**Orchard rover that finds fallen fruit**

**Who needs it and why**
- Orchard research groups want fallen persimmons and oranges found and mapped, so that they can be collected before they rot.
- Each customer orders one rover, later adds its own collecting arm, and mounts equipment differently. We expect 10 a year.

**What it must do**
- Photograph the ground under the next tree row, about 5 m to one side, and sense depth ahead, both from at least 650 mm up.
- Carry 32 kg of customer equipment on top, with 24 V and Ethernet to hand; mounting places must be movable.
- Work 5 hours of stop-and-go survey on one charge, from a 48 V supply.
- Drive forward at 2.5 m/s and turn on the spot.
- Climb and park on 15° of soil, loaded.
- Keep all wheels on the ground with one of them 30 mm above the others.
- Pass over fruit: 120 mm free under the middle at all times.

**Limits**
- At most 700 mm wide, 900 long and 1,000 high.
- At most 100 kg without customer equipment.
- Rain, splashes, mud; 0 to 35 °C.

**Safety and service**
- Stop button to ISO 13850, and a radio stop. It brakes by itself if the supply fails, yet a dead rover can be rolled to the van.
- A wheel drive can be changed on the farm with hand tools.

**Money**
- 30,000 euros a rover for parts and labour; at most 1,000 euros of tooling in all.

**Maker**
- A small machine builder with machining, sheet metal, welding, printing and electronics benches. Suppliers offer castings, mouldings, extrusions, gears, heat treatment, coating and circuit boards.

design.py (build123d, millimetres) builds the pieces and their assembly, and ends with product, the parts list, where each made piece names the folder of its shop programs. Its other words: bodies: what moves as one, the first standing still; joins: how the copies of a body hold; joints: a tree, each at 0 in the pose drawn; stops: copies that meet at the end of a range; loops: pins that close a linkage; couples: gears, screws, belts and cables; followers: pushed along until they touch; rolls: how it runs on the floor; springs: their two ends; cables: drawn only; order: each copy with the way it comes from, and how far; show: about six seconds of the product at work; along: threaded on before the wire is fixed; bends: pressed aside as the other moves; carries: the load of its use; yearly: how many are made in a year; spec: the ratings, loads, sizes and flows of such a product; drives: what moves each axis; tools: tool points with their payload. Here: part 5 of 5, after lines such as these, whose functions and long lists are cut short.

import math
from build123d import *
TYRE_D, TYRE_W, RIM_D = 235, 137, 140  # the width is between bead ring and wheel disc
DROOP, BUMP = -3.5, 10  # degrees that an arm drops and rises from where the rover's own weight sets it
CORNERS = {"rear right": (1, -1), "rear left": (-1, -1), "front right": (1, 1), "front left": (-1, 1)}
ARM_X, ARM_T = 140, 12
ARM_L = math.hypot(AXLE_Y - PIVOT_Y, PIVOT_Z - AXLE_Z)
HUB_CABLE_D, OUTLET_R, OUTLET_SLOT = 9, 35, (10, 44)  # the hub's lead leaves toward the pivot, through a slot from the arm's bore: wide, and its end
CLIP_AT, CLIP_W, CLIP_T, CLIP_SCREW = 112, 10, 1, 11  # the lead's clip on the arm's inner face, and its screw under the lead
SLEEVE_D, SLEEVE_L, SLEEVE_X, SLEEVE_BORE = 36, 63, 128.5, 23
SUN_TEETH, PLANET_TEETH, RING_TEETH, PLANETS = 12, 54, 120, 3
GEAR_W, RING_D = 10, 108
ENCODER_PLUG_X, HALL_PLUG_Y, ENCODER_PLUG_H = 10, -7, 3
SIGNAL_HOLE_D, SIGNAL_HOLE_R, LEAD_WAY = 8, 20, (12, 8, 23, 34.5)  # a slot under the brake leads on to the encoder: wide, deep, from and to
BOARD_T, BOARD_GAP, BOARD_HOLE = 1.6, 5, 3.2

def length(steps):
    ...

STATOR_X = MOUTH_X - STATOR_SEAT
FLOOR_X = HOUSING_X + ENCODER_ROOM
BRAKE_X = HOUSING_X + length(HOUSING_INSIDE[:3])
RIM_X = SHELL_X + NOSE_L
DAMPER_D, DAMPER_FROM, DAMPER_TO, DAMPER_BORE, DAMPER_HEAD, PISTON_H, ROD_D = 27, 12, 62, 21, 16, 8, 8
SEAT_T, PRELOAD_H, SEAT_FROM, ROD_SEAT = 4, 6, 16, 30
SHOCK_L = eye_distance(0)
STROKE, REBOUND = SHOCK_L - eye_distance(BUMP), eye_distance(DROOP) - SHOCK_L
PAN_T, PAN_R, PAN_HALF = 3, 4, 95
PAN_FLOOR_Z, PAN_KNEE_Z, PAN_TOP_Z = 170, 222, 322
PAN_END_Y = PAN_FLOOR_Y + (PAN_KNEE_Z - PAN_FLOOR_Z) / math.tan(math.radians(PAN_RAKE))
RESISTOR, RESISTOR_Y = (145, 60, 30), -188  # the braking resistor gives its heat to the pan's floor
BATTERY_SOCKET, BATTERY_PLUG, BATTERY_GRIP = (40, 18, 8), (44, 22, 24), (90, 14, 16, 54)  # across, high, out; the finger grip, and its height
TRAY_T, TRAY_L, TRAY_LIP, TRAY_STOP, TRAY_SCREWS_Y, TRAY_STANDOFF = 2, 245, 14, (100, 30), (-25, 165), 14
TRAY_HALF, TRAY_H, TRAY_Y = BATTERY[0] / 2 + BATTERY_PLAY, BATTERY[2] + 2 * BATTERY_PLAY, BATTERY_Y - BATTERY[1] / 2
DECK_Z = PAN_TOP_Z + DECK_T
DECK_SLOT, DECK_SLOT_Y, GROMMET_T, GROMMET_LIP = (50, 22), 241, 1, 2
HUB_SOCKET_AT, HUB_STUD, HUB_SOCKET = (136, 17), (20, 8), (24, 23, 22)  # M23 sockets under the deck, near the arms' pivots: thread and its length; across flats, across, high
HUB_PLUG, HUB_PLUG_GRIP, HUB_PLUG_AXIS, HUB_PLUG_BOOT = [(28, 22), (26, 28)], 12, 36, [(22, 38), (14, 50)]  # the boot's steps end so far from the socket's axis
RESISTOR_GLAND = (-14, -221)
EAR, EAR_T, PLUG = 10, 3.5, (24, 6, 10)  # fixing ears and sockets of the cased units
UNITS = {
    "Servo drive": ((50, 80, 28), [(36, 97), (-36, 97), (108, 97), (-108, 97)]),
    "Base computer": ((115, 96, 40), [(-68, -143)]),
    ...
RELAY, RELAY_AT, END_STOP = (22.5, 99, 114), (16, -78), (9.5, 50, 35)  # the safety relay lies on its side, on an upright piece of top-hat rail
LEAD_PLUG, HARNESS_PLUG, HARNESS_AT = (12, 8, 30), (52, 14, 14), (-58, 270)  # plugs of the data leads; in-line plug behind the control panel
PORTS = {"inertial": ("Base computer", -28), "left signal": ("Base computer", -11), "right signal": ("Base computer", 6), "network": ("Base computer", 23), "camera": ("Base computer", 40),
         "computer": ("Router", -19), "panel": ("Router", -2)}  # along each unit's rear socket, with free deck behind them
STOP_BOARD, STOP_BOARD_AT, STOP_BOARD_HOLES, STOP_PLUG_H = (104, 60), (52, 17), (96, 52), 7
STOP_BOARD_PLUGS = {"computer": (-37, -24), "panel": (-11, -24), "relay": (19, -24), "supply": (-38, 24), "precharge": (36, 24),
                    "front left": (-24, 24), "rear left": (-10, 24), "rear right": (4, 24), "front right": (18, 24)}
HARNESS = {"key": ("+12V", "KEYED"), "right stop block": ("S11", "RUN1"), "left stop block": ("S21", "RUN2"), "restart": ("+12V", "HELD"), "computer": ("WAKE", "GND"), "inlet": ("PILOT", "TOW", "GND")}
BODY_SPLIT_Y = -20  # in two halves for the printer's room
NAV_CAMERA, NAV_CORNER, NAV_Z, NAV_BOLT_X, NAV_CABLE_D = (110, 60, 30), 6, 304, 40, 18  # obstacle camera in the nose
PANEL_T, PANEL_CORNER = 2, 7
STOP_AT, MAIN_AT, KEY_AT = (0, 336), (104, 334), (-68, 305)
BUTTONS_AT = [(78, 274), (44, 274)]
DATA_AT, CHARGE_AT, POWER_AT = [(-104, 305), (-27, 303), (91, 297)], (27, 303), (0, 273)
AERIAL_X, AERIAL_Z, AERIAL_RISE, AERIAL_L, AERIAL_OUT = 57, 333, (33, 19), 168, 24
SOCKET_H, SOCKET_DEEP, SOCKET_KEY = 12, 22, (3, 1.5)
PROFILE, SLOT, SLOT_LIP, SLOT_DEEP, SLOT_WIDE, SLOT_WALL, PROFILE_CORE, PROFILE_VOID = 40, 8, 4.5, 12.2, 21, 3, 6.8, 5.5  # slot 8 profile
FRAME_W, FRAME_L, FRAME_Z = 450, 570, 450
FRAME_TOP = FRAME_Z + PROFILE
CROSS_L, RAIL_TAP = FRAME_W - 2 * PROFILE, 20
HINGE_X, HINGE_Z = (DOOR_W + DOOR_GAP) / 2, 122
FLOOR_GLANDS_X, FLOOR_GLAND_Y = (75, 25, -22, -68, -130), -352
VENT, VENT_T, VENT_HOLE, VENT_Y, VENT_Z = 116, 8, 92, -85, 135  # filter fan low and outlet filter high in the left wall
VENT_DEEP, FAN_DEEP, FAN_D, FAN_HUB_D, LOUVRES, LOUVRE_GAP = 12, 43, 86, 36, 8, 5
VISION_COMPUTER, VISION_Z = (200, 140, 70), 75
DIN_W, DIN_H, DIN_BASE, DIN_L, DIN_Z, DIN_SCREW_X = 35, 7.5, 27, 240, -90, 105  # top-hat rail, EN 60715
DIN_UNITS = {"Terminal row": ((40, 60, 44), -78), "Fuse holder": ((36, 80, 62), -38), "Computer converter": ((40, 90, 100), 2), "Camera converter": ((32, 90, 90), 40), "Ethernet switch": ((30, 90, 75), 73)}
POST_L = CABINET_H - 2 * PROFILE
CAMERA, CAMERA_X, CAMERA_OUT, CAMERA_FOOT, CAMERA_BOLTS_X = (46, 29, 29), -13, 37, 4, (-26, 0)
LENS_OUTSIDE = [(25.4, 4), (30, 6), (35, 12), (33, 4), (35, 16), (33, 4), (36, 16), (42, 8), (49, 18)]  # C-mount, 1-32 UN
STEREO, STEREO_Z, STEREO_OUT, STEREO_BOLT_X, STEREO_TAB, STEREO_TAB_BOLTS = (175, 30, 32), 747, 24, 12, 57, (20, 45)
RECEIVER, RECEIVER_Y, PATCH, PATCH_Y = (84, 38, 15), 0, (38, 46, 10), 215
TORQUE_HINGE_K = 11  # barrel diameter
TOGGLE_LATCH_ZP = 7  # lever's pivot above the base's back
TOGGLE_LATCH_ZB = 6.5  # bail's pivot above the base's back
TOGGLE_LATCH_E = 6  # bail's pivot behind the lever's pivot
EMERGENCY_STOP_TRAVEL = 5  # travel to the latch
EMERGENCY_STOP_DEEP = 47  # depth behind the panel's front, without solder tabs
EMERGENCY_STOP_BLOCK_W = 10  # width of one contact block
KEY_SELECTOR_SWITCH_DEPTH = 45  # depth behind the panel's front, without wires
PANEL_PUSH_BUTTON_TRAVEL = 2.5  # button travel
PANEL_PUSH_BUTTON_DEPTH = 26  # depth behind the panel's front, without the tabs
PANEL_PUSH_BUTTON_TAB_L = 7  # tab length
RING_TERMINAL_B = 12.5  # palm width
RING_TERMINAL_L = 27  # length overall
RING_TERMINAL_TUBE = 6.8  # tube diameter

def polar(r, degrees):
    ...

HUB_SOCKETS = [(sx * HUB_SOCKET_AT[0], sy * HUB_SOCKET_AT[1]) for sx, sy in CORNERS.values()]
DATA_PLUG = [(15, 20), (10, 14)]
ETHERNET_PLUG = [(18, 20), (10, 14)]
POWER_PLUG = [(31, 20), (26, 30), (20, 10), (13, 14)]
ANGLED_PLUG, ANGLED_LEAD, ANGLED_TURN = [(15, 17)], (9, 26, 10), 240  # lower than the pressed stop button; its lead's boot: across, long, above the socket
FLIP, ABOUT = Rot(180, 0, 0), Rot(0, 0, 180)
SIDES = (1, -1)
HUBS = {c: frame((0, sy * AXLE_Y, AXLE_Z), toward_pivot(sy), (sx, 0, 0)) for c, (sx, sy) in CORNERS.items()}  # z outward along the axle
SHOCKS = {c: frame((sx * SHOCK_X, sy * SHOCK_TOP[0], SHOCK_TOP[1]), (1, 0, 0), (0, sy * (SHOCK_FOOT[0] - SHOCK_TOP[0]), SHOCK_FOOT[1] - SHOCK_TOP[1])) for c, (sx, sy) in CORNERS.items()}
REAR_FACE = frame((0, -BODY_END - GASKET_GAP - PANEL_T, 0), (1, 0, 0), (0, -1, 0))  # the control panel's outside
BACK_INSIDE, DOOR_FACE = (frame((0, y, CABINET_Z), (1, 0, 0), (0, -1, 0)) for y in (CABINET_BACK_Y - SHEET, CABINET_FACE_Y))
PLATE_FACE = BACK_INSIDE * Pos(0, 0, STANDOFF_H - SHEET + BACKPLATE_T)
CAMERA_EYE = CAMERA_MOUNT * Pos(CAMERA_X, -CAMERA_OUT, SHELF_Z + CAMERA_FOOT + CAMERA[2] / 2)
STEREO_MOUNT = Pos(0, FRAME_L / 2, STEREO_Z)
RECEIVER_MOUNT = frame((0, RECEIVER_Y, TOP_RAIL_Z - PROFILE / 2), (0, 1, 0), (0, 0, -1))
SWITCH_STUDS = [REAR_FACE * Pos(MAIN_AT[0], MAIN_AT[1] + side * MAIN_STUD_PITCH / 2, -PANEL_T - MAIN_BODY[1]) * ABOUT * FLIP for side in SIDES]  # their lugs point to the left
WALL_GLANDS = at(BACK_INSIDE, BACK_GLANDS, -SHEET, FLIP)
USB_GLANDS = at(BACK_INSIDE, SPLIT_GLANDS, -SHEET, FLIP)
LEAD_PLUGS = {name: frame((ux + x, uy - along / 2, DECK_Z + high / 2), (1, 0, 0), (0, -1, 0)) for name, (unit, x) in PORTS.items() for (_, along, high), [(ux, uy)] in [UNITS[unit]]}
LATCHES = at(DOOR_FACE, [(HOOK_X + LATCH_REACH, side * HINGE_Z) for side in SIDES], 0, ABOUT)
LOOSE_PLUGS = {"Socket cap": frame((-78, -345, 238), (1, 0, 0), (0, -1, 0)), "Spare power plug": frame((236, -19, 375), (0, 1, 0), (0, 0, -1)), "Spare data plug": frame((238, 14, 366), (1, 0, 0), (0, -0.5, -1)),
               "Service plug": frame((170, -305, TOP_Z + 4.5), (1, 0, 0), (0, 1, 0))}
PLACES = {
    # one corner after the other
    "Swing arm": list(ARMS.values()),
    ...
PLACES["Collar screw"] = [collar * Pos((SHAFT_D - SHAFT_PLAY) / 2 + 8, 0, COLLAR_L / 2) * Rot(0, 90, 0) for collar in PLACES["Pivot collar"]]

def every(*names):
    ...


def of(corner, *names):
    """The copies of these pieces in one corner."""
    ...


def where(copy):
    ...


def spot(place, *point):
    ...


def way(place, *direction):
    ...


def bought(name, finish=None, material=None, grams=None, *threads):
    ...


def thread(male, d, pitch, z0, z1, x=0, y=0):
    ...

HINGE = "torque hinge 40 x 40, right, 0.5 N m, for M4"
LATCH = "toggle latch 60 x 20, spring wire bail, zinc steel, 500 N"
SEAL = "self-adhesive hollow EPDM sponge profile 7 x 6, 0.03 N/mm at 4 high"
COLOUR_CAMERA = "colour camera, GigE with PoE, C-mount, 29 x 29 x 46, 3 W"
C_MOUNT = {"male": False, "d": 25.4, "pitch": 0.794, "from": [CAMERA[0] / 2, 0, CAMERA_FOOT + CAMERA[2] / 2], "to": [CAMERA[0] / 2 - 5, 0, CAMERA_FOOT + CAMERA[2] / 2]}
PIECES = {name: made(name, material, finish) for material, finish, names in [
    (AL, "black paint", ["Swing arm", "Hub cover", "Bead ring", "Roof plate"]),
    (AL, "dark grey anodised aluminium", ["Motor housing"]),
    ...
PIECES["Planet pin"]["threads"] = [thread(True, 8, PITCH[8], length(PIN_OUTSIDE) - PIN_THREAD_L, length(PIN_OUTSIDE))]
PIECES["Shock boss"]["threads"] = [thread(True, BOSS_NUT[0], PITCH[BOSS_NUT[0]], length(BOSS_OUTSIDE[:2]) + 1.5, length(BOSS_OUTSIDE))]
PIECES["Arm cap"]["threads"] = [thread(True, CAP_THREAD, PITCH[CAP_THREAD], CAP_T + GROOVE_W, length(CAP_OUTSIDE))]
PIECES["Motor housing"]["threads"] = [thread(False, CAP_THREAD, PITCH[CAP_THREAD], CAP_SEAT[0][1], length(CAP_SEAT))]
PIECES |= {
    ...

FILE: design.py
    "Large slot nut": bought("T-slot nut for profile, slot 8, M8, steel", "zinc steel", "mild steel", 13, thread(False, 8, 1.25, 1.2, -6.4)),
    "Small slot nut": bought("T-slot nut for profile, slot 8, M6, steel", "zinc steel", "mild steel", 14, thread(False, 6, 1, 1.2, -6.4)),
    "Foot screw": bought("ISO7380 M8x20", "blackened steel"),
    "Colour camera": bought(COLOUR_CAMERA, "aluminium", "aluminium and electronics", 85, *[thread(False, 3, 0.5, 0, 6, x - CAMERA_X) for x in CAMERA_BOLTS_X], C_MOUNT),
    "Camera side": bought(COLOUR_CAMERA, "black paint", "aluminium", 2),
    "Lens": bought("C-mount lens 12 mm with hood", "black paint", "aluminium and glass", 160, thread(True, 25.4, 0.794, 0, LENS_OUTSIDE[0][1])),
    "Stereo camera": bought("stereo depth camera 175 x 30 x 32, USB, 5 V 2 W", "#1c2438 paint", "aluminium and electronics", 165, *[thread(False, 3, 0.5, 0, 6, side * STEREO_BOLT_X) for side in SIDES]),
    "Camera screw": bought("ISO7380 M3x8", "stainless steel"),
    "Satellite receiver": bought("satellite receiver, RTK, USB, 5 V 1 W", "aluminium", "aluminium and electronics", 90),
    "Patch aerial": bought("satellite patch aerial with adhesive pad", "black plastic", "abs", 40),
    "Rail end screw": bought("ISO7380 M8x16", "stainless steel"),
    "Cabinet rivet": bought("sealed blind rivet 4 x 9.5, dome head, ISO 15973", "aluminium", "aluminium AlMg3.5", 0.7) | {"set": True},
    "Face rivet": bought("sealed blind rivet 4 x 16, dome head, grip 9.5 to 11", "aluminium", "aluminium AlMg3.5", 1) | {"set": True},
    "Filter fan": bought("filter fan 24 V 3 W, 25 m3/h, IP54, snaps into a cut-out of 92 x 92", "light grey plastic", "abs", 300),
    "Outlet filter": bought("outlet vent with filter mat, IP54, snaps into a cut-out of 92 x 92", "light grey plastic", "abs", 90),
    "Right seam bead": bought("polyurethane seam sealant", "light grey plastic", "polyurethane", 1.8),
    "Left seam bead": bought("polyurethane seam sealant", "light grey plastic", "polyurethane", 1.8),
    "Front seam bead": bought("polyurethane seam sealant", "light grey plastic", "polyurethane", 11),
    "Door gasket": bought(SEAL, "black foam", "foam", 15),
    "Door pull": bought("recessed pull 92 x 37, snap-in", "black plastic", "pa6", 16),
    "Hinge fixed leaf": bought(HINGE, "black powder coated", "zinc die-cast", 32.5),
    "Hinge door leaf": bought(HINGE, "black powder coated", "zinc die-cast", 26.6),
    "Hinge pin": bought(HINGE, "stainless steel", "stainless steel 303", 6),
    "Hinge screw": bought("ISO10642 M4x14", "blackened steel"),
    "Hinge nut": bought("ISO10511 M4", "stainless steel"),

    "Latch base": bought(LATCH, "zinc steel", "zinc steel", 4.6),
    "Latch lever": bought(LATCH, "zinc steel", "zinc steel", 6.6),
    "Latch bail": bought(LATCH, "zinc steel", "spring steel", 2.1),
    "Catch plate": bought("low hook plate for a wire bail of 2, 20 wide, with slotted holes, zinc steel, 600 N", "zinc steel", "zinc steel", 2.5),
    "Catch screw": bought("ISO7380 M3x8", "stainless steel"),
    "Latch rivet": bought("sealed blind rivet 3.2 x 9.5, dome head, ISO 15973", "aluminium", "aluminium AlMg3.5", 0.4) | {"set": True},
    "Backplate standoff": bought("STANDOFF M5x10"),
    "Backplate screw": bought("ISO7380 M5x12", "stainless steel"),
    "Vision computer": bought("fanless vision computer 24 V 45 W", "dark grey paint", "aluminium and electronics", 2200),
    "Equipment screw": bought("ISO7380 M4x8", "stainless steel"),
    "Equipment rail": bought("top-hat rail 35 x 7.5, EN 60715, 240 long", "zinc steel", "mild steel", 85),
    "Terminal row": bought("rail terminals, six ways, 48 V 20 A", "grey plastic", "pa6", 70),
    "Fuse holder": bought("rail fuse holder, two ways, 48 V 6 A", "white plastic", "pa6", 110),
    "Computer converter": bought("rail DC-DC converter 48 V to 24 V, 120 W", "aluminium", "pa6", 480),
    "Camera converter": bought("rail DC-DC converter 48 V to 12 V, 30 W", "blue plastic", "pa6", 220),
    "Ethernet switch": bought("rail Ethernet switch, five ports with PoE, 12 V 10 W", "dark grey paint", "pa6", 190),
}

BODIES, JOINTS, COUPLES, LOOPS, STOPS, SPRINGS, JOINS, DRIVES = {"chassis": every("Chassis pan")}, [], [], [], [], [], [], []
RATIO, EFFICIENCY, MOTOR_TORQUE, MOTOR_PEAK, MOTOR_RPM = RING_TEETH / SUN_TEETH, 0.94, 2, 3.9, 2400
FORWARD = [-1, 0, 0]  # a wheel that turns about this rolls toward +y
COIL_SPRINGS = dict(zip(CORNERS, every("Coil spring", "Front coil spring")))


def join(first, second, how):
    JOINS.extend([a, b, how] for a, b in zip(every(first) * (len(PLACES[second]) if len(PLACES[first]) == 1 else 1), every(second)))


for c, (sx, sy) in CORNERS.items():
    hub, shock, arm, wheel, rotor = HUBS[c], SHOCKS[c], f"{c} arm", f"{c} wheel", f"{c} rotor"
    BODIES[arm] = of(c, "Swing arm", "Arm cap", "Cap O-ring", "Arm bolt", "Pivot sleeve", "Sleeve screw", "Pivot bush", "Cable clip", "Clip screw", "Shock boss", "Boss nut", "Lower shock screw",
                     "Motor housing", "Seal track", "Lead bush", "Brake body", "Brake screw", "Stator stack", "Stator windings", "Hall board and leads",
                     "Encoder board", "Encoder spacer", "Encoder screw", "Planet carrier", "Carrier screw", "Planet pin", "Planet shim", "Stub disc", "Stub shim", "Pin nut",
                     "Tail bearing outer ring", "Sun bearing outer ring", "Planet bearing inner ring", "Neck bearing inner ring", "Stub bearing inner ring")
    BODIES[wheel] = of(c, "Hub shell", "Hub seal", "Hub cover", "Ring gear", "Ring pin", "Cover O-ring", "Hub screw", "Bead ring", "Bead screw", "Tyre", "Tyre insert", "Wheel rim", "Wheel disc", "Rim screw", "Disc screw", "Neck bearing outer ring", "Stub bearing outer ring")
    BODIES[rotor] = of(c, "Rotor shaft", "Rotor magnets", "Brake disc", "Encoder magnet", "Sun pinion", "Sun pin", "Tail bearing inner ring", "Sun bearing inner ring")
    BODIES[f"{c} damper"] = of(c, "Damper body", "Preload ring")
    BODIES[f"{c} rod"] = of(c, "Damper rod", "Bumper")
    JOINTS += [
        {"name": f"{c} suspension", "type": "hinge", "on": "chassis", "moves": arm, "at": spot(hub, ARM_L, 0, SLEEVE_X + SLEEVE_L / 2), "axis": [sy, 0, 0], "range": [DROOP, BUMP], "holds_by": "load"},
        {"name": wheel, "type": "hinge", "on": arm, "moves": wheel, "at": spot(hub, 0, 0, RIM_X + TYRE_W / 2), "axis": FORWARD},
        {"name": rotor, "type": "hinge", "on": arm, "moves": rotor, "at": spot(hub, 0, 0, STATOR_X), "axis": FORWARD},
        {"name": f"{c} damper", "type": "hinge", "on": "chassis", "moves": f"{c} damper", "at": spot(shock, 0, 0, 0), "axis": [sy, 0, 0], "range": [-2, 5]},
        {"name": f"{c} stroke", "type": "slide", "on": f"{c} damper", "moves": f"{c} rod", "at": spot(shock, 0, 0, DAMPER_TO), "axis": way(shock, 0, 0, -1), "range": [-REBOUND, STROKE]},
    ]
    for k, (planet, ring) in enumerate(zip(of(c, "Planet gear"), of(c, "Planet bearing outer ring")), 1):
        BODIES[f"{c} planet {k}"] = [planet, ring]
        JOINTS.append({"name": f"{c} planet {k}", "type": "hinge", "on": arm, "moves": f"{c} planet {k}", "at": spot(where(planet), 0, 0, GEAR_W / 2), "axis": FORWARD})
        COUPLES.append({"follows": f"{c} planet {k}", "drive": wheel, "ratio": RING_TEETH / PLANET_TEETH, "between": [planet, *of(c, "Ring gear")]})
    COUPLES.append({"follows": rotor, "drive": f"{c} planet 1", "ratio": -PLANET_TEETH / SUN_TEETH, "between": of(c, "Sun pinion", "Planet gear")[:2]})
    LOOPS.append({"between": [f"{c} rod", arm], "at": spot(shock, 0, 0, SHOCK_L), "axis": [1, 0, 0]})
    STOPS += [{"joint": f"{c} suspension", "at": end, "between": of(c, "Damper rod", "Damper body")} for end in (DROOP, BUMP)]
    SPRINGS.append({"copy": COIL_SPRINGS[c], "from": [f"{c} damper", spot(shock, 0, 0, SEAT_FROM + PRELOAD_H)], "to": [f"{c} rod", spot(shock, 0, 0, SHOCK_L - ROD_SEAT)]})
    DRIVES.append({"joint": wheel, "by": of(c, "Stator stack", "Rotor magnets"), "rated": round(MOTOR_TORQUE * RATIO * EFFICIENCY), "peak": int(MOTOR_PEAK * RATIO * EFFICIENCY), "speed": MOTOR_RPM * 6 / RATIO, "brake": True})
    JOINS += [[*of(c, "Pivot sleeve"), bush, "press"] for bush in of(c, "Pivot bush")] + [[*of(c, "Planet carrier"), pin, "press"] for pin in of(c, "Planet pin")]
    JOINS += [[*of(c, "Hub cover"), pin, "press"] for pin in of(c, "Ring pin")]

# Screws in tapped holes and slot nuts, and the planet pins' nuts, take medium threadlocker. Each gearbox is filled with grease.
# The pull, the vents and the door frame are bedded in sealant
for pair in [("Motor housing", "Lead bush"), ("Swing arm", "Shock boss"), ("Rotor shaft", "Sun pin"), ("Motor housing", "Seal track"), ("Hub shell", "Hub seal"), ("Cabinet back", "Backplate standoff"), ("Battery tray", "Tray standoff"),
             ("Rotor shaft", "Tail bearing inner ring"), ("Rotor shaft", "Sun bearing inner ring"), ("Planet gear", "Planet bearing outer ring"), ("Hub shell", "Neck bearing outer ring"),
             ("Motor housing", "Neck bearing inner ring"), ("Hub cover", "Stub bearing outer ring")]:
    join(*pair, "press")
for pair in [("Motor housing", "Stator stack"), ("Rotor shaft", "Rotor magnets"), ("Rotor shaft", "Encoder magnet"), ("Rotor shaft", "Sun pinion"), ("Hub cover", "Ring gear"), ("Wheel rim", "Tyre"), ("Battery hatch", "Battery pad"),
             ("Roof plate", "Roof seal"), ("Door frame", "Door gasket"), ("Cabinet back", "Right seam bead"), ("Cabinet back", "Left seam bead"), ("Cabinet back", "Front seam bead"),
             ("Electronics deck", "Deck seal"), ("Chassis pan", "Rear well seal"), ("Chassis pan", "Front well seal"), ("Obstacle camera", "Camera seal"), ("Front cover", "Split gasket"), ("Rear cover", "Panel gasket"),
             ("Control panel", "Harness plug"), ("Top rail", "Patch aerial")]:
    join(*pair, "glue")
join("Chassis pan", "Shock bar", "weld")  # TIG fillets, outside the pan
for pair in [("Door", "Door pull"), ("Cabinet wrap", "Filter fan"), ("Cabinet wrap", "Outlet filter"), ("Relay rail", "Safety relay"), ("Relay rail", "End stop")]:
    join(*pair, "snap")
JOINS += [["Equipment rail-1", copy, "snap"] for copy in every(*DIN_UNITS)]
INSERTS = {cover: [copy for copy in every("Cover insert", "Panel insert") if side * (where(copy).position.Y - BODY_SPLIT_Y) > 0] for cover, side in (("Rear cover-1", -1), ("Front cover-1", 1))}
JOINS += [[cover, insert, "press"] for cover, inserts in INSERTS.items() for insert in inserts]  # pressed in hot
JOINS += [[socket, plug, "press"] for socket, plug in zip(every("Panel socket", "Ethernet socket", "Power socket", "Charge socket", "Hub socket", "Battery") + [f"{unit}-1" for unit, _ in PORTS.values()],
                                                         every("Data plug", "Angled data plug", "Ethernet plug", "Power plug", "Charge cap", "Hub plug", "Battery plug", "Lead plug"))]  # each plug locks by a bayonet or latch
join("Key switch head", "Key switch contacts", "press")  # the contact block latches on by a lever

DOOR_OPEN, LATCH_OPEN = 180, 130
BODIES["door"] = every("Door", "Door pull", "Hinge door leaf", "Latch base") + every("Hinge screw")[4:] + every("Hinge nut") + every("Latch rivet")
JOINTS.append({"name": "door", "type": "hinge", "on": "chassis", "moves": "door", "at": spot(DOOR_FACE, HINGE_X, 0, TORQUE_HINGE_K / 2), "axis": [0, 0, 1], "range": [0, DOOR_OPEN],
               "after": {"upper latch": LATCH_OPEN, "lower latch": LATCH_OPEN}, "holds_by": ["Hinge fixed leaf-1", "Hinge door leaf-1"]})
for name, fixed, moving, kind, axis, ends in [("stop button", "Stop button body-1", "Stop button head-1", "slide", -1, [0, EMERGENCY_STOP_TRAVEL]), ("key", "Key switch head-1", "Key switch lock-1", "hinge", 1, [-90, 0]),
                                            ("restart button", "Push button body-1", "Push button cap-1", "slide", -1, [0, PANEL_PUSH_BUTTON_TRAVEL]), ("computer button", "Push button body-2", "Push button cap-2", "slide", -1, [0, PANEL_PUSH_BUTTON_TRAVEL]),
                                            ("main switch", "Main switch-1", "Main switch knob-1", "hinge", 1, [0, 90])]:
    BODIES[name] = [moving]
    JOINTS.append({"name": name, "type": kind, "on": "chassis", "moves": name, "at": spot(where(moving), 0, 0, 2), "axis": way(REAR_FACE, 0, 0, axis), "range": ends, "holds_by": [fixed, moving]})
FOLLOWERS = []
for k, (name, latch) in enumerate(zip(("upper", "lower"), LATCHES), 1):
    BODIES[f"{name} lever"], BODIES[f"{name} bail"] = [f"Latch lever-{k}"], [f"Latch bail-{k}"]
    JOINTS += [
        {"name": f"{name} latch", "type": "hinge", "on": "door", "moves": f"{name} lever", "at": spot(latch, 0, 0, TOGGLE_LATCH_ZP), "axis": way(latch, 0, 1, 0), "range": [0, LATCH_OPEN], "holds_by": [f"Latch bail-{k}", f"Catch plate-{k}"]},
        {"name": f"{name} bail", "type": "hinge", "on": f"{name} lever", "moves": f"{name} bail", "at": spot(latch, -TOGGLE_LATCH_E, 0, TOGGLE_LATCH_ZB), "axis": way(latch, 0, -1, 0), "range": [0, LATCH_OPEN]},
    ]
    FOLLOWERS.append({"joint": f"{name} bail", "between": [f"Latch bail-{k}", "Cabinet wrap-1", *every("Catch screw")[4 - 2 * k:6 - 2 * k]], "pushed": True})  # off its hook, the bail slides on over the screws


# ---- Order of assembly

def fit(copies, travel, own=(0, 0, 1)):
    """Steps that bring these copies in from their own z, or another way of their own."""
    ways = {}
    for copy in copies:
        ways.setdefault(tuple(way(where(copy), *own)), []).append(copy)
    return [{"put": together, "from": list(direction), "travel": travel} for direction, together in ways.items()]


def under(copies, travel):
    return fit(copies, travel, (0, 0, -1))


def through_arch(copies, down, out=230):
    """Steps that bring these copies in over the tyres, and then up."""
    return [{"put": [copy for copy in copies if sx * where(copy).position.X > 0], "path": [[0, 0, -down], [sx * out, 0, 0]]} for sx in SIDES]


def group(name, first, *steps):
    return {"group": name, "steps": [{"put": first}, *[step for some in steps for step in some]]}


def bring(name, direction, travel):
    return [{"put": [f"@{name}"], "from": list(direction), "travel": travel}]


def rings(corner, bearing):
    return of(corner, f"{bearing} bearing inner ring", f"{bearing} bearing outer ring")


def corner_groups(c):
    out, inward = (CORNERS[c][0], 0, 0), (-CORNERS[c][0], 0, 0)
    return [
        group(f"{c} rotor", of(c, "Rotor shaft"), under(of(c, "Rotor magnets"), 48), fit(of(c, "Sun pinion"), 20), fit(of(c, "Sun pin"), 20), under(of(c, "Encoder magnet"), 5), under(rings(c, "Tail"), 20), fit(rings(c, "Sun"), 30)),
        *[group(f"{c} planet {k}", [planet], fit(rings(c, "Planet")[k::PLANETS], 10)) for k, planet in enumerate(of(c, "Planet gear"))],
        group(f"{c} carrier", of(c, "Planet carrier"), fit(of(c, "Planet pin"), 12)),
        group(f"{c} cap", of(c, "Arm cap"), [{"put": of(c, "Cap O-ring"), "in_place": "opened"}]),
        # The lead's cores are threaded in with its bush, and crimped to the stator's and the brake's before the rotor goes in. The brake is then released by 24 V on the lead's plug,
        # so that the rotor's cone centres the disc; a ram holds the rotor by its pinion, and turns it until the square enters
        group(f"{c} motor", of(c, "Motor housing"), under(of(c, "Lead bush"), 25), fit(of(c, "Brake body", "Brake disc"), 66), fit(of(c, "Brake screw"), 70),
              under(of(c, "Stator stack", "Stator windings", "Hall board and leads"), 56), bring(f"{c} rotor", out, 80), bring(f"{c} carrier", out, 35), fit(of(c, "Carrier screw"), 22),
              *[bring(f"{c} planet {k}", out, 26) for k in range(PLANETS)], fit(of(c, "Planet shim"), 16), fit(of(c, "Stub disc"), 15), fit(of(c, "Pin nut"), 8), fit(of(c, "Stub shim"), 14), under(rings(c, "Neck"), 44),
              fit(of(c, "Encoder spacer"), 34), under(of(c, "Encoder board"), 29), fit(of(c, "Encoder screw"), 39), bring(f"{c} cap", inward, 12)),
        group(f"{c} cover", of(c, "Hub cover"), under(rings(c, "Stub"), 40), fit(of(c, "Ring pin"), 9), under(of(c, "Ring gear"), 12), [{"put": of(c, "Cover O-ring"), "in_place": "opened"}]),
        group(f"{c} hub", of(c, "Hub shell"), fit(of(c, "Hub seal"), 128), under(of(c, "Bead ring"), 14), fit(of(c, "Bead screw"), 12),
              bring(f"{c} motor", out, 147), under(of(c, "Seal track"), 34), bring(f"{c} cover", out, 40), fit(of(c, "Hub screw"), 18)),  # the shell is warmed to take the motor's bearing
        group(f"{c} wheel", of(c, "Wheel rim"), [{"put": of(c, "Tyre", "Tyre insert"), "from": list(out), "travel": 140}], fit(of(c, "Wheel disc"), 5), fit(of(c, "Rim screw"), 12)),
        group(f"{c} shock", of(c, "Damper body", "Damper rod", "Bumper"), under([COIL_SPRINGS[c]], 125), under(of(c, "Preload ring"), 35)),
        group(f"{c} corner", of(c, "Swing arm"), under(of(c, "Shock boss"), 20), fit(of(c, "Boss nut"), 8), fit(of(c, "Pivot sleeve"), 26), fit(of(c, "Sleeve screw"), 18), fit(of(c, "Pivot bush"), 18),
              bring(f"{c} hub", out, 20), fit(of(c, "Arm bolt"), 27), fit(of(c, "Cable clip"), 15, (0, -1, 0)), fit(of(c, "Clip screw"), 12), bring(f"{c} shock", inward, 25), fit(of(c, "Lower shock screw"), 45)),
    ]


def with_nuts(bar, long):
    """A profile with its slot nuts, slid in from one end."""
    nuts = [nut for nut in every("Large slot nut", "Small slot nut") for p in [(where(bar).inverse() * where(nut)).position] if max(abs(p.X), abs(p.Y)) < PROFILE / 2 and abs(p.Z) < long / 2]
    return group(bar, [bar], [{"put": nuts, "from": way(where(bar), 0, 0, 1), "travel": long + 25}])


RISE = (0, 0, 1)
ORDER = [
    *[step for c in CORNERS for step in corner_groups(c)],
    *[with_nuts(bar, long) for name, long in (("Side rail", FRAME_L), ("Crossmember", CROSS_L), ("Camera post", POST_L), ("Top rail", FRAME_L)) for bar in every(name)],
    group("tray", every("Battery tray"), under(every("Tray standoff"), 16)),
    group("hatch", every("Battery hatch"), under(every("Battery pad"), 10)),
    group("roof", every("Roof plate"), under(every("Roof seal"), 10)),
    *[group(cover, [cover], fit(inserts, 120), [{"put": every(gasket), "from": [0, -1, 0], "travel": 10}]) for (cover, inserts), gasket in zip(INSERTS.items(), ("Panel gasket", "Split gasket"))],
    group("relay", every("Relay bracket"), fit(every("Relay rail"), 10), fit(every("Relay rail screw"), 14), fit(every("Relay rail nut"), 12)),
    group("deck", every("Electronics deck"), [{"put": every("Slot grommet"), "in_place": "opened"}], fit(every(*UNITS), 10), bring("relay", RISE, 10), fit(every("Unit screw"), 50), fit(every("Board spacer"), 5), fit(every("Stop board"), 10), fit(every("Board screw"), 15), fit(every("Deck post"), 12), fit(every("Post screw"), 18),
          fit(every("Cable gland")[:1] + every("Hub socket"), 10), fit(every("Deck seal"), 10, (1, 0, 0)), fit(every("Lead plug"), 8)),  # the grommet is a strip pushed on the slot's edge
    group("panel", every("Control panel"),
          *[step for front, back in [(("Stop button body", "Stop button head"), ("Stop button nut", "Stop button contacts")), (("Key switch head", "Key switch lock"), ("Key switch nut", "Key switch contacts")), (("Push button body", "Push button cap"), ("Push button nut",))]
            for step in [fit(every(*front), 45), *[under(every(name), 45) for name in back]]],
          under(every("Main switch"), 20), fit(every("Main switch bezel"), 20), fit(every("Main switch knob"), 10), fit(every("Cable lug"), 20), fit(every("Lug nut"), 20),
          fit(every("Panel socket", "Ethernet socket", "Charge socket", "Power socket"), 25), fit(every("Socket nut"), 42), fit(every("Aerial"), 45), fit(every("Aerial nut"), 12), fit(every("Harness plug"), 10)),
    group("colour camera", every("Camera bracket"), fit(every("Colour camera", "Camera side"), 10), fit(every("Camera screw")[:2], 10), fit(every("Lens"), 10)),
    group("stereo camera", every("Stereo bracket"), fit(every("Stereo camera"), 10), fit(every("Camera screw")[2:], 10)),
    group("frame", ["@Crossmember-1"], bring("Side rail-1", (1, 0, 0), 20), bring("Side rail-2", (-1, 0, 0), 20), bring("Crossmember-2", (0, -1, 0), 45), bring("Camera post-1", RISE, 20), bring("Top rail-1", RISE, 20),
          fit(every("Gusset"), 15, (1, 0, 1)), fit(every("Gusset screw"), 90), under(every("Packer"), 10), under(every("Top plate"), 10), fit(every("Packer screw"), 38)),
    group("cabinet", every("Cabinet back"), under(every("Backplate standoff"), 12), fit(every("Cable gland")[1:] + every("Split gland"), 10), fit(every("Gland nut", "Split gland nut"), 10)),
    group("backplate", every("Backplate"), fit(every("Vision computer", "Equipment rail"), 10), fit(every("Equipment screw"), 75), fit(every(*DIN_UNITS), 10)),
    group("door", every("Door"), fit(every("Door pull"), 16), fit(every("Hinge fixed leaf", "Hinge door leaf", "Hinge pin"), 10), fit(every("Hinge screw")[4:], 16), fit(every("Hinge nut"), 8)),
    group("door frame", every("Door frame"), fit(every("Door gasket"), 10)),
    group("wrap", every("Cabinet wrap"), bring("door frame", (0, 1, 0), 170), fit(every("Catch plate"), 10), fit(every("Catch screw"), 10),
          bring("door", (0, -1, 0), 30), fit(every("Hinge screw")[:4], 16),
          [{"put": every("Latch base", "Latch lever", "Latch bail"), "path": [[-2, 0, 0], [0, -15, 0]]}], fit(every("Latch rivet"), 170)),
    {"put": every("Chassis pan")},
    *fit(every("Shock bar"), 230), *fit(every("Obstacle camera"), 10), *fit(every("Obstacle camera screw"), 10), *fit(every("Camera seal"), 10),
    *fit(every("Braking resistor"), 160), *fit(every("Resistor screw"), 160),
    *fit(every("Pivot shaft"), 330), *fit(every("Pivot collar")[:4], 135), *fit(every("Collar screw")[:4], 10),
    {"put": ["@tray"], "path": [[0, -TRAY_Y - TRAY_L / 2 - TRAY_T, 0], [0, 0, 120]]}, *fit(every("Tray screw"), 14),
    *[step for c, (sx, _) in CORNERS.items() for step in bring(f"{c} corner", (sx, 0, 0), 130)],
    *fit(every("Upper shock screw"), 46), *fit(every("Pivot collar")[4:], 35), *fit(every("Collar screw")[4:], 10),
    *bring("deck", RISE, 20), *fit(every("Deck screw"), 18), *through_arch(every("Deck nut"), 10), *through_arch(every("Hub plug"), 14), *[{"put": every(name), "path": [[4, 0, 0], [0, 0, 50]]} for name in ("Safety relay", "End stop")],
    *[{"put": every(f"{end} well seal"), "from": [0, sy, 0], "travel": 60} for end, sy in (("Rear", -1), ("Front", 1))],
    *bring("roof", RISE, 10), *fit(every("Riser"), 10), *bring("frame", RISE, 20), *fit(every("Riser screw"), 58),
    *fit(every("Side bracket"), 10), *fit(every("Foot screw", "Bracket screw"), 22),
    *bring("cabinet", (0, -1, 0), 40), *[{"put": every(name), "path": [[0, -40, 0], [0, 0, up], [0, -150, 0]]} for name, up in (("Cabinet screw", 60), ("Rail end screw", -60))], *bring("backplate", (0, -1, 0), 170), *fit(every("Backplate screw"), 12),
    *bring("wrap", (0, -1, 0), 170), *fit(every("Cabinet rivet", "Face rivet"), 18), *[{"put": every(f"{edge} seam bead"), "in_place": "poured"} for edge in ("Right", "Left", "Front")], *fit(every("Filter fan", "Outlet filter"), 50),
    *fit(every("Battery"), 330, (0, 1, 0)), *bring("hatch", (0, 1, 0), 70), *fit(every("Hatch screw"), 10), *fit(every("Battery plug"), 10),
    *bring("Rear cover-1", (0, -1, 0), 340), *bring("Front cover-1", (0, 1, 0), 380),  # the covers come off again with frame and cabinet in place; fuses and battery lie under the front one
    *bring("panel", (0, -1, 0), 60), *fit(every("Panel screw"), 12),  # its leads are plugged in before it is pushed home
    *through_arch(every("Cover screw")[::4], 60), *fit([screw for k, screw in enumerate(every("Cover screw")) if k % 4], 240),
    *bring("colour camera", (0, -1, 0), 20), *bring("stereo camera", (0, 1, 0), 20), *fit(every("Satellite receiver"), 10), *fit(every("Mount screw"), 14), *fit(every("Patch aerial"), 10),
    *[step for c, (sx, _) in CORNERS.items() for step in bring(f"{c} wheel", (sx, 0, 0), 140)], *fit(every("Disc screw"), 12),
    *fit(every("Data plug", "Angled data plug", "Ethernet plug", "Power plug", "Charge cap"), 15), *fit(every("Socket cap"), 100), {"put": every("Spare power plug", "Spare data plug", "Service plug"), "from": [1, 0, 0], "travel": 150},
]

# ---- Cables

def run(*corners, radius=math.inf, body="chassis"):
    """Points and directions along a cable that runs from corner to corner, with bends of this radius or as wide as they can be."""
    points = [Vector(*corner) for corner in corners]
    legs = [b - a for a, b in zip(points, points[1:])]
    room = [leg.length / (1 if k in (0, len(legs) - 1) else 2) for k, leg in enumerate(legs)]
    stations = [(points[0], legs[0])]
    for k, (before, after) in enumerate(zip(legs, legs[1:])):
        back = min(radius * math.tan(math.radians(before.get_angle(after) / 2) + 1e-9), room[k], room[k + 1])
        stations += [(points[k + 1] - before.normalized() * back, before), (points[k + 1] + after.normalized() * back, after)]
    stations.append((points[-1], legs[-1]))
    kept = [station for station, following in zip(stations, stations[1:]) if (station[0] - following[0]).length > 0.5] + stations[-1:]
    return [[body, [round(v, 2) for v in point], [round(v, 4) for v in heading.normalized()]] for point, heading in kept]


def cable(d, colour, *corners, slack=False):
    return {"d": d, "finish": f"{colour} rubber", "through": run(*corners, radius=math.inf if slack else BEND * d)}


def socket(name, end, aside=0, k=0):
    """The top of a deck unit's rear (-1) or front (1) socket."""
    (_, along, high), places = UNITS[name]
    return places[k][0] + aside, places[k][1] + end * (along + PLUG[1]) / 2, DECK_Z + (high + PLUG[2]) / 2


def link(d, colour, level, first, *others):
    """Up from the first point, across at this level over the others, and down to the last."""
    return cable(d, colour, first, *[(x, y, level) for x, y, *_ in (first, *others)], others[-1])


def port(name, run_in=25):
    """Straight into the back of a data lead's plug."""
    return [spot(LEAD_PLUGS[name], 0, 0, LEAD_PLUG[2] + out) for out in (run_in, 0)]


def behind(place, depth):
    return spot(REAR_FACE, *place, -depth)


def service_loop(start, low, up_x, level):
    """Down from start, and up again behind the pan: slack for drawing the control panel out."""
    return [start, (*start[:2], low), (up_x, LOOP_Y, low), (up_x, LOOP_Y, level)]


def from_panel(d, colour, place, depth, low, up_x, level, *others):
    """From the back of a fitting in the control panel, through its loop and on over the deck."""
    return cable(d, colour, behind(place, depth), *service_loop(behind(place, depth + BEND * d), low, up_x, level), *others)


def to_nose(lane, last, level=366):
    """Along the deck under the roof, and down to a unit in the nose."""
    return [(lane, -190, LANE_Z), (lane, 70, LANE_Z), (*last[:2], level), last]


def to_harness(pin, colour, place, depth):
    """A switch's wire to the in-line plug."""
    end = HARNESS_AT[0] - 22 + 5 * (pin // 2), HARNESS_AT[1] - 3 + 6 * (pin % 2)
    return cable(2, colour, behind(place, depth), behind(place, HARNESS_DEPTH), behind(end, HARNESS_DEPTH), behind(end, PANEL_T + HARNESS_PLUG[2]))


def to_relay(d, colour, level, end, deep, first, *others):
    """Up from the first point, across at this level, and down into a terminal in the safety relay's rear (-1) or front (1) end."""
    x, y, z = terminal = RELAY_AT[0] + deep, RELAY_AT[1] + end * RELAY[1] / 2, DECK_Z + RELAY[0] / 2
    return cable(d, colour, first, *[(*point[:2], level) for point in (first, *others)], (x, y + end * BEND * d, level), (x, y + end * BEND * d, z), terminal)


def from_lug(k, out=0):
    """Straight out of a lug on the main switch."""
    return spot(SWITCH_STUDS[k], RING_TERMINAL_L - RING_TERMINAL_B / 2 + out, 0, RING_TERMINAL_TUBE / 2)


def switch_loop(k, low, up_x):
    """From a lug, back under its stud and up beside the main switch: slack for drawing the control panel out"""
    turn = from_lug(k, BEND * HEAVY)
    return [from_lug(k), turn, (turn[0], SWITCH_LOOP_Y, low), (up_x, SWITCH_LOOP_Y, low), (up_x, SWITCH_LOOP_Y, LANE_Z)]


def hub_cables(c):
    """One wheel's lead along the arm to its plug, the cores from it to motor, brake, Hall sensors and encoder, and its socket's tails to the drive and the stop board."""
    (sx, sy), k, arm = CORNERS[c], list(CORNERS).index(c), f"{c} arm"
    stud, clip_x = (*HUB_SOCKETS[k], PAN_TOP_Z + HUB_STUD[1]), ARM_X - CLIP_T - HUB_CABLE_D / 2
    sheath_x, way_x, plug_x = BRAKE_X - LEAD_WAY[1] - 3, BRAKE_X - LEAD_WAY[1] / 2, FLOOR_X - BOARD_GAP - BOARD_T - ENCODER_PLUG_H

    def hub(x, u, v):
        """In the motor housing, where the lead's way lies along -u."""
        return spot(HUBS[c] * ABOUT, u, v, x)

    def lead(d, colour, *corners):
        return {"d": d, "finish": f"{colour} rubber", "through": run(*corners, radius=BEND * d, body=arm)}

    def to_board(v, side):
        """From the slot under the brake, past the board's flat and round into one of its plugs."""
        return [hub(way_x, -SIGNAL_HOLE_R, v), hub(plug_x - 8, -SIGNAL_HOLE_R, v), hub(plug_x - 8, ENCODER_PLUG_X, side), hub(plug_x, ENCODER_PLUG_X, side)]

    boot = spot(PLACES["Hub plug"][k], HUB_PLUG_BOOT[-1][1], 0, HUB_PLUG_AXIS)
    turn = beside(boot, dy=sy * BEND * HUB_CABLE_D)
    outer = lead(HUB_CABLE_D, "black", hub(sheath_x, -OUTLET_R, 0), hub(ARM_X - 24, -OUTLET_R, 0), hub(clip_x, CLIP_W - CLIP_AT, 0), hub(clip_x, -CLIP_AT - CLIP_W, 0))
    outer["through"] += run(beside(turn, dz=-BEND * HUB_CABLE_D - 4), turn, boot, radius=BEND * HUB_CABLE_D)
    return [outer,
            lead(4, "black", hub(sheath_x, -OUTLET_R - 2.5, 0), hub(BRAKE_X, -OUTLET_R - 3, 0), hub(STATOR_X - 5.5, -OUTLET_R - 3, 0)),
            lead(1.5, "red", hub(sheath_x, -OUTLET_R - 1, 3), hub(BRAKE_X + 6, -OUTLET_R - 1, 3)),
            lead(2, "black", hub(sheath_x, 1 - OUTLET_R, 1), hub(way_x, 1 - OUTLET_R, 1), *to_board(1, 0)),
            lead(2, "grey", hub(STATOR_X - 8, 36.5, 0), hub(STATOR_X - 16, 39, 0), *[hub(BRAKE_X + 8, *polar(39, -a)) for a in range(30, 151, 20)], hub(BRAKE_X + 8, -38, -3.2), hub(way_x, -38, -3.2), *to_board(-2, HALL_PLUG_Y)),
            link(7, "black", 374, beside(stud, 2 * sx), beside(socket("Servo drive", -1, 12 * sx, k), dy=-1)),
            link(2.5, "red", 357.5 + 1.5 * (1 - sy), beside(stud, -5 * sx, -2), (90 * sx, 17 + 9 * sy), beside(STOP_PLUGS[c], -1.5)),
            link(2.5, "red", 363.5 - 1.5 * (1 + sy), socket("Servo drive", -1, -12 * sx, k), beside(STOP_PLUGS[c], 2))]


def rail_unit(name, end, aside=0, out=22):
    """A terminal below (-1) or above (1) a unit on the cabinet's rail."""
    (_, high, _), x = DIN_UNITS[name]
    return spot(PLATE_FACE, x + aside, DIN_Z + end * high / 2, out)


def vision_socket(end, x):
    return spot(PLATE_FACE, x, VISION_Z + end * (VISION_COMPUTER[1] / 2 + PLUG[1]), VISION_COMPUTER[2] / 2)


def beside(point, dx=0, dy=0, dz=0):
    return point[0] + dx, point[1] + dy, point[2] + dz


def through_floor(k, terminal, straight_to=FRAME_Z + 28):
    """Up through a gland in the cabinet's floor to a terminal."""
    return [(FLOOR_GLANDS_X[k], FLOOR_GLAND_Y, z) for z in (FRAME_Z - 25, FRAME_Z + 10, straight_to)] + [beside(terminal, dz=-20), terminal]


def through_back(k):
    """In through a gland in the cabinet's back."""
    return [spot((WALL_GLANDS + USB_GLANDS)[k], 0, 0, z) for z in (50, 26, -10, -50)]


def plug_end(place, steps, out=0):
    return spot(REAR_FACE, *place, SOCKET_H + length(steps) + out)


def angled_end(out=0):
    return spot(where("Angled data plug-1"), *polar(ANGLED_LEAD[1] + out, ANGLED_TURN), SOCKET_H + ANGLED_LEAD[2])


def face(name, aside=0, out=0):
    """Straight out of the front socket of a unit in the nose."""
    return beside(socket(name, 1, aside), 0, PLUG[1] / 2 + out, -PLUG[2] / 2)


def battery_lead(colour, sx, name, aside):
    x, y, z = spot(where("Battery plug-1"), -sx * BATTERY_PLUG[0] / 2, 0, BATTERY_PLUG[2] - 6)
    end = face(name, aside)
    return cable(HEAVY, colour, (x, y, z), (sx * 74, y + 4, z), (sx * 74, y + 4, end[2]), face(name, aside, 18), end)


BEND, HEAVY = 3.2, 6.5  # bends, in cable diameters; the diameter of a 10 mm2 lead
LOOP_Y, LANE_Z, HARNESS_DEPTH, BOARD_PLUG_Z = -266, 379, 54, DECK_Z + BOARD_GAP + BOARD_T + STOP_PLUG_H
SWITCH_LOOP_Y = LOOP_Y - 2  # the thick leads keep further from the deck's edge
STOP_PLUGS = {name: (STOP_BOARD_AT[0] + x, STOP_BOARD_AT[1] + y, BOARD_PLUG_Z) for name, (x, y) in STOP_BOARD_PLUGS.items()}
TERMINALS = {  # where each contact's wires begin, in the order of its nets: colour, places on the control panel, depth behind it
    "key": ("yellow", [(KEY_AT[0], KEY_AT[1] + 15 * side) for side in SIDES], KEY_SELECTOR_SWITCH_DEPTH - 2),
    **{f"{name} stop block": ("yellow", [(STOP_AT[0] + sx * EMERGENCY_STOP_BLOCK_W / 2, STOP_AT[1] + 14 * side) for side in SIDES], EMERGENCY_STOP_DEEP - 1) for name, sx in zip(("right", "left"), SIDES)},
    **{name: (colour, [(x + 4 * side, z) for side in SIDES], PANEL_PUSH_BUTTON_DEPTH + PANEL_PUSH_BUTTON_TAB_L) for name, colour, (x, z) in zip(("restart", "computer"), ("blue", "grey"), BUTTONS_AT)},
    "inlet": ("grey", [(CHARGE_AT[0] - 7, CHARGE_AT[1] + 3 * k) for k in (1, 0, -1)], SOCKET_DEEP),
}
HARNESS_WIRES = [(colour, place, depth) for name in HARNESS for colour, places, depth in [TERMINALS[name]] for place in places]
ARM_POWER, SERVICE = (spot(LOOSE_PLUGS[name], 0, 0, 0) for name in ("Spare power plug", "Service plug"))
ARM_DATA = spot(LOOSE_PLUGS["Spare data plug"], 0, 0, 20)  # the cores reach the nose of an RJ45 plug
OUTSIDE_X, OVER_RAIL_Z, CAMERA_BACK = ARM_POWER[0], FRAME_TOP + 8, spot(CAMERA_EYE, -CAMERA[0] / 2, 0, 0)

# Rails
#   48 V, 47 A rated and 100 A peak: battery (LiFePO4, 15 Ah, BMS 60 A, 120 A for 10 s) - plug - main fuse (80 A, slow) - main switch - contactor - bus block (25 A a way) - four drives and the chopper; 10 mm2, then flat 2 x 2.5 mm2.
#   Braking: what a full pack (54.6 V) can't take, the chopper burns in the resistor from 55 V: 1 kW, against 850 W in a loaded stop. Down 20 degrees the rover keeps to 0.8 m/s, which leaves the resistor under 200 W.
#   48 V, 15 A: contactor's input - fuse block - base converter (5 A) and, by the panel's power socket, the cabinet (10 A); its minus bar returns to the bus block.
#   Charging, 10 A: capped inlet - diode and fuse - the battery's side of the main switch. The open inlet is dead.
#   12 V, 10 A: base converter - computer, router, radio stop and stop board (1 A fuse) - key switch - safety relay - contactor coil.
#   24 V, 5 A and 12 V, 2.5 A: the cabinet's terminals and fuses - two converters - vision computer, filter fan, spare and service leads; Ethernet switch, which feeds the colour camera by PoE.
#   Towing, 24 V, 1.7 A: tow lead with a hold-to-release button, fed by its own battery (24 V, 2 Ah) - the inlet's two other poles - stop board (3 A fuse, diodes) - the four brakes. It needs nothing else to be alive.
# Each wheel: motor (0.16 N m an ampere: 12.5 A rated, 24 A peak, 40 V at 2400 rpm), brake (24 V, from the drive's chopped output through a diode on the stop board), encoder and Hall sensors
#   by the hub's own hybrid lead (3 x 2.5 and 10 x 0.25 mm2) and an M23 plug (30 A) to its drive (15 A, 30 A peak); one chain takes CAN and both torque-off lines to the four drives.
#   The drives' ramps are 1.5 m/s2 where they lift the front (starting forward, stopping in reverse) and 2.5 the other way; reverse is held to 1 m/s.
#   By CAN, the base computer holds the rear pair's forward torque to 50 N m in all: 25 a wheel while both push forward, the full 36 for one that does so alone.
#   Loaded, the rover tips back at 5.9 m/s2 on the level and at 2.2 up 20 degrees, and forward at 7.3 and 3.5.
# Stop: each block of the stop button, a contact of the radio stop and one of the stop board's interlock relay lie in series in each of the safety relay's two channels. The key switches its supply.
#   The safety relay opens the contactor and the drives' torque-off lines, and the brakes fall in: 20 N m a wheel, which holds the loaded rover on 20 degrees.
#   It resets only as the restart button is let go, and only if the contactor's mirror contact has shut. While that button is held, the stop board precharges the drives through 47 ohm.
#   The charger's plug and the tow lead's both bridge the inlet's pilot to ground: that drops the interlock relay, stops a rover that is enabled, bars the restart and tells the computer.
# Sensors: inertial unit and obstacle camera by USB to the base computer; stereo camera and satellite receiver by USB, colour camera by Ethernet, to the vision computer.
# The two computers are joined by Ethernet and by two isolated signal leads, CAN and RS-232 with the receiver's time pulse.
# Apart from the 10 mm2 leads, the switches' wires and the red and black wires, each cable has both poles or all its cores in one sheath. Leads without a plug end in screw terminals,
#   and those through plain glands are terminated after threading. Glands with two cables have a two-hole insert, and the frame's cables are tied into its slots
CABLES = [
    *[lead for c in CORNERS for lead in hub_cables(c)],
    # 48 V
    battery_lead("red", 1, "Main fuse", 0),
    battery_lead("black", -1, "Bus block", -15),
    cable(HEAVY, "red", *switch_loop(1, 283, 127), *to_nose(22, socket("Main fuse", -1, 3), 366)),
    cable(HEAVY, "red", *switch_loop(0, 307, 118), (14, -225, LANE_Z), *to_nose(14, socket("Contactor", -1, -1), 367)[1:]),
    cable(HEAVY, "red", face("Contactor"), face("Contactor", 0, 22), face("Bus block", 15, 42.5), face("Bus block", 15)),

    *[link(4, "black", level, socket("Bus block", -1, aside), socket("Servo drive", 1, 0, k)) for k, (aside, level) in enumerate(((10, 360), (-6, 360), (16, 364), (-12, 360)))],
    link(4, "black", 367, socket("Bus block", -1, -1), socket("Braking chopper", 1, 22)),
    cable(5, "black", (RESISTOR_GLAND[0], RESISTOR_GLAND[1], PAN_FLOOR_Z + PAN_T + (RESISTOR[2] + PLUG[2]) / 2), (*RESISTOR_GLAND, 373), (-34, -5, 373), socket("Braking chopper", -1, 22)),
    link(3, "red", 363.5, socket("Contactor", -1, -8), socket("Fuse block", -1, 8)),
    link(3, "black", 357, socket("Bus block", -1, -17), socket("Fuse block", -1, 12)),
    link(3, "red", 357, socket("Main fuse", -1, -6), (66, 124), (-70, 124), socket("Fuse block", -1, 4)),
    link(4, "black", 364, socket("Fuse block", -1, -12), socket("Base converter", 1, -22)),
    from_panel(5, "black", CHARGE_AT, SOCKET_DEEP, 244, -10, LANE_Z, *to_nose(-4, socket("Fuse block", -1, -1), 364)),
    from_panel(5, "black", POWER_AT, SOCKET_DEEP, 238, -36, LANE_Z, *to_nose(-11, socket("Fuse block", -1, -7), 362)),
    # 12 V and the stop circuit
    link(3, "black", 364, socket("Base converter", -1, -20), socket("Base computer", 1, -30)),
    link(3, "black", 364, socket("Base converter", -1, 22), (5, -98), socket("Router", 1, -22)),
    link(3, "black", 357, socket("Base converter", 1, 24), STOP_PLUGS["supply"]),
    link(3, "black", 362, socket("Base converter", 1, 12), (10, -45), (120, -55), socket("Radio stop", 1, 5)),
    to_relay(4.5, "yellow", 370, 1, 82, STOP_PLUGS["relay"]),
    to_relay(4, "yellow", 364, -1, 66, socket("Radio stop", -1, -4)),
    to_relay(4, "yellow", 366, -1, 35, socket("Contactor", -1, 7)),
    link(2, "red", 368, socket("Base converter", 1, -17), (0, 8), beside(STOP_PLUGS["precharge"], -1.25)),
    link(2, "red", 369.5, beside(STOP_PLUGS["precharge"], 1.25), socket("Bus block", -1, 4)),
    link(3, "grey", 368, STOP_PLUGS["computer"], socket("Base computer", 1, 46)),
    *[to_harness(pin, *wire) for pin, wire in enumerate(HARNESS_WIRES)],
    cable(6, "yellow", behind((HARNESS_AT[0] + 19, HARNESS_AT[1]), PANEL_T + HARNESS_PLUG[2]), behind((HARNESS_AT[0] + 19, HARNESS_AT[1]), 42), (-10, -274, 234), (34, LOOP_Y, 234), (34, LOOP_Y, 371), (*STOP_PLUGS["panel"][:2], 371), STOP_PLUGS["panel"]),
    # data in the base
    link(3, "violet", 368, socket("Base computer", 1, -44), (-104, -40), (-128, 100), socket("Servo drive", 1, -14, 3)),
    *[link(4, "violet", 360, socket("Servo drive", 1, 14, left), socket("Servo drive", 1, -14, right)) for left, right in ((3, 1), (1, 0), (0, 2))],
    to_relay(4, "yellow", 366, -1, 50, socket("Servo drive", 1, 14, 2), (78, 60), (62, -10)),
    cable(3, "grey", beside(socket("Inertial unit", -1, -3), 0, -PLUG[1] / 2, -PLUG[2] / 2), (-131, -238, 335), *port("inertial", 17)),
    cable(4, "blue", *port("computer", 18)[::-1], *port("network", 30)),
    cable(4, "grey", (4, PAN_END_Y, NAV_Z), (4, DECK_SLOT_Y, NAV_Z), (4, DECK_SLOT_Y, 336), (4, 90, 336), (-3, 55, 336), (-3, -237, 336), *port("camera", 16)),
    *[from_panel(3, "black", (sx * AERIAL_X, AERIAL_Z), 10, 370, up_x, 340, (x, -255, 340), (x, y - PLUG[1] / 2, 340)) for sx, up_x, aside in ((1, 96, 22), (-1, -24, 12)) for x, y, _ in [socket("Router", -1, aside)]],
    *[from_panel(4, colour, place, SOCKET_DEEP, low, x, z, (x, y, z)) for colour, place, low, name in zip(("grey", "grey", "blue"), DATA_AT, (277, 250, 250), ("left signal", "right signal", "panel")) for x, y, z in port(name)[1:]],
    # from the control panel to the cabinet
    cable(6, "white", plug_end(DATA_AT[2], ETHERNET_PLUG), plug_end(DATA_AT[2], ETHERNET_PLUG, 22), (84, -380, 360), (FLOOR_GLANDS_X[0], FLOOR_GLAND_Y, 400), *through_floor(0, rail_unit("Ethernet switch", -1, out=42)), slack=True),
    cable(6, "black", plug_end(POWER_AT, POWER_PLUG), plug_end(POWER_AT, POWER_PLUG, 24), (-48, -425, 280), (-52, -405, 350), (FLOOR_GLANDS_X[2], FLOOR_GLAND_Y, 398), *through_floor(2, rail_unit("Terminal row", -1, 8, 26)), slack=True),
    cable(4, "black", angled_end(), angled_end(20), (-72, -378, 262), (-78, -400, 305), (-82, -396, 375), (FLOOR_GLANDS_X[3], FLOOR_GLAND_Y, 404), *through_floor(3, vision_socket(-1, -68), 620), slack=True),
    cable(4, "black", plug_end(DATA_AT[0], DATA_PLUG), plug_end(DATA_AT[0], DATA_PLUG, 20), (-106, -384, 365), (FLOOR_GLANDS_X[4], FLOOR_GLAND_Y, 404), *through_floor(4, vision_socket(-1, -85), 610), slack=True),
    cable(4, "black", SERVICE, beside(SERVICE, dy=-30), (120, -335, 410), (60, -340, 378), (FLOOR_GLANDS_X[1], FLOOR_GLAND_Y, 385), *through_floor(1, rail_unit("Computer converter", -1, 10, 50)), slack=True),
    cable(2, "black", spot(REAR_FACE, POWER_AT[0] - 13, POWER_AT[1], 45), (-40, -365, 270), (-46, -353, 240), spot(LOOSE_PLUGS["Socket cap"], 16.5, 0, 8), slack=True),
    # in the cabinet
    link(4, "red", 632, rail_unit("Terminal row", 1), rail_unit("Fuse holder", 1, -10)),
    *[link(3, "red", level, rail_unit("Fuse holder", 1, aside), rail_unit(name, 1, -8)) for name, aside, level in (("Computer converter", 2, 634), ("Camera converter", 10, 642))],
    *[link(3, "black", level, rail_unit("Terminal row", 1, aside, 12), rail_unit(name, 1, 0, 12)) for name, aside, level in (("Computer converter", 12, 640), ("Camera converter", -12, 648))],
    cable(4, "black", rail_unit("Computer converter", 1, 8, VISION_COMPUTER[2] / 2), vision_socket(-1, DIN_UNITS["Computer converter"][1] + 8)),
    cable(4, "blue", rail_unit("Ethernet switch", 1, 0, VISION_COMPUTER[2] / 2), vision_socket(-1, DIN_UNITS["Ethernet switch"][1])),
    link(3, "grey", 512, rail_unit("Camera converter", -1), rail_unit("Ethernet switch", -1)),
    cable(3, "black", rail_unit("Computer converter", -1, -16, 14), beside(rail_unit("Computer converter", -1, -16, 14), dz=-40), *[spot(where("Filter fan-1"), *polar(VENT_HOLE / 2 + 8, 225), -FAN_DEEP - out) for out in (30, 0)]),
    # cameras, receiver and the spare leads for an arm
    cable(4, "black", CAMERA_BACK, spot(CAMERA_EYE, -110, 0, 0), spot(CAMERA_EYE, -160, 0, -15), (-180, 215, 640), (-168, 60, 595), *through_back(2), (-160, -348, 648), beside(rail_unit("Ethernet switch", 1, -8, 50), dz=28), rail_unit("Ethernet switch", 1, -8, 50), slack=True),
    cable(4, "black", spot(STEREO_MOUNT, -60, STEREO_OUT - STEREO[1] / 2, STEREO[2] / 2), (-60, 265, 763), (-27, 200, 850), (-27, -120, 850), *through_back(3), (-168, -335, 845), beside(vision_socket(1, -70), dz=29), vision_socket(1, -70)),
    cable(4, "black", spot(RECEIVER_MOUNT, -20, -RECEIVER[1] / 2, 9), (-60, -20, 831), *through_back(4), (-150, -335, 858), beside(vision_socket(1, -40), dz=42), vision_socket(1, -40)),
    cable(2.5, "black", (-PATCH[0] / 2, PATCH_Y, 885), (-33, PATCH_Y, 885), (-33, 150, 831), (-33, 20, 831), spot(RECEIVER_MOUNT, 20, -RECEIVER[1] / 2, 9)),
    cable(4, "#b8bfcc", ARM_DATA, (OUTSIDE_X, 55, 445), (OUTSIDE_X + 3, 62, OVER_RAIL_Z + 6), (150, 62, OVER_RAIL_Z), (100, 45, 525), (100, -20, 562), (100, -150, 566), *through_back(0), (168, -338, 640), beside(rail_unit("Ethernet switch", 1, 9, 40), dz=20), rail_unit("Ethernet switch", 1, 9, 40), slack=True),
    *[cable(2.5, colour, beside(ARM_POWER, dy=2 * side), (OUTSIDE_X, -21 + 2 * side, 435), (OUTSIDE_X - 3, y, OVER_RAIL_Z - 3), (190, y - 12, OVER_RAIL_Z - 3), *[beside(point, 1.5 * side) for point in through_back(1)], (168, -335, 500),
            beside(rail_unit("Computer converter", -1, 3 * side - 8, 37), dz=-30), rail_unit("Computer converter", -1, 3 * side - 8, 37)) for colour, side, y in (("red", 1, -52), ("black", -1, -93))],
]

DRIVE_ON = {"move": {"roll": 700}, "seconds": 1.6}
product = {
    "name": "Orchard rover for fallen fruit",
    "yearly": 10,
    "pieces": PIECES,
    "bodies": BODIES,
    "joins": JOINS,
    "joints": JOINTS,
    "stops": STOPS,
    "loops": LOOPS,
    "couples": COUPLES,
    "followers": FOLLOWERS,
    "springs": SPRINGS,
    "bends": [list(pair) for pair in zip(every("Bumper"), every("Damper body"))],
    "drives": DRIVES,
    "rolls": {"along": [0, 1, 0], "wheels": [[f"{c} wheel", *of(c, "Tyre")] for c in CORNERS]},
    "tools": [{"on": "Side rail-1", "at": [0, 0, FRAME_TOP], "payload_kg": 32}],
    "carries": [{"on": every("Side rail"), "newtons": 315}],
    "cables": CABLES,
    "order": ORDER,
    "show": [
        DRIVE_ON,
        {"move": {f"{c} suspension": BUMP for c in CORNERS if "front" in c}, "seconds": 0.5},
        {"move": {f"{c} suspension": BUMP * ("rear" in c) for c in CORNERS}, "seconds": 0.5},
        {"move": {f"{c} suspension": 0 for c in CORNERS}, "seconds": 0.4},
        {"move": {"roll": 0}, "seconds": 1.4},
        {"move": {"upper latch": LATCH_OPEN, "lower latch": LATCH_OPEN}, "seconds": 0.5},
        {"move": {"door": 110}, "seconds": 1.2},
    ],
    # Five hours are of survey work, stop and go: 75 W for the electronics at their usual load, and 130 W more while it drives, two fifths of the time.
    # Base and cabinet keep off rain and splashes: the bay over the deck is gasketed all round, and pan, nose and tail drain downward. Each hub is sealed by itself, as is the battery.
    # The cabinet's 63 W leave by the filter fan: its air stays 6 K over the day's, and 12 K in full sun.
    "spec": {"grams": 83000, "size": [614, 806, 890], "volts": 48, "run_hours": 5},
}
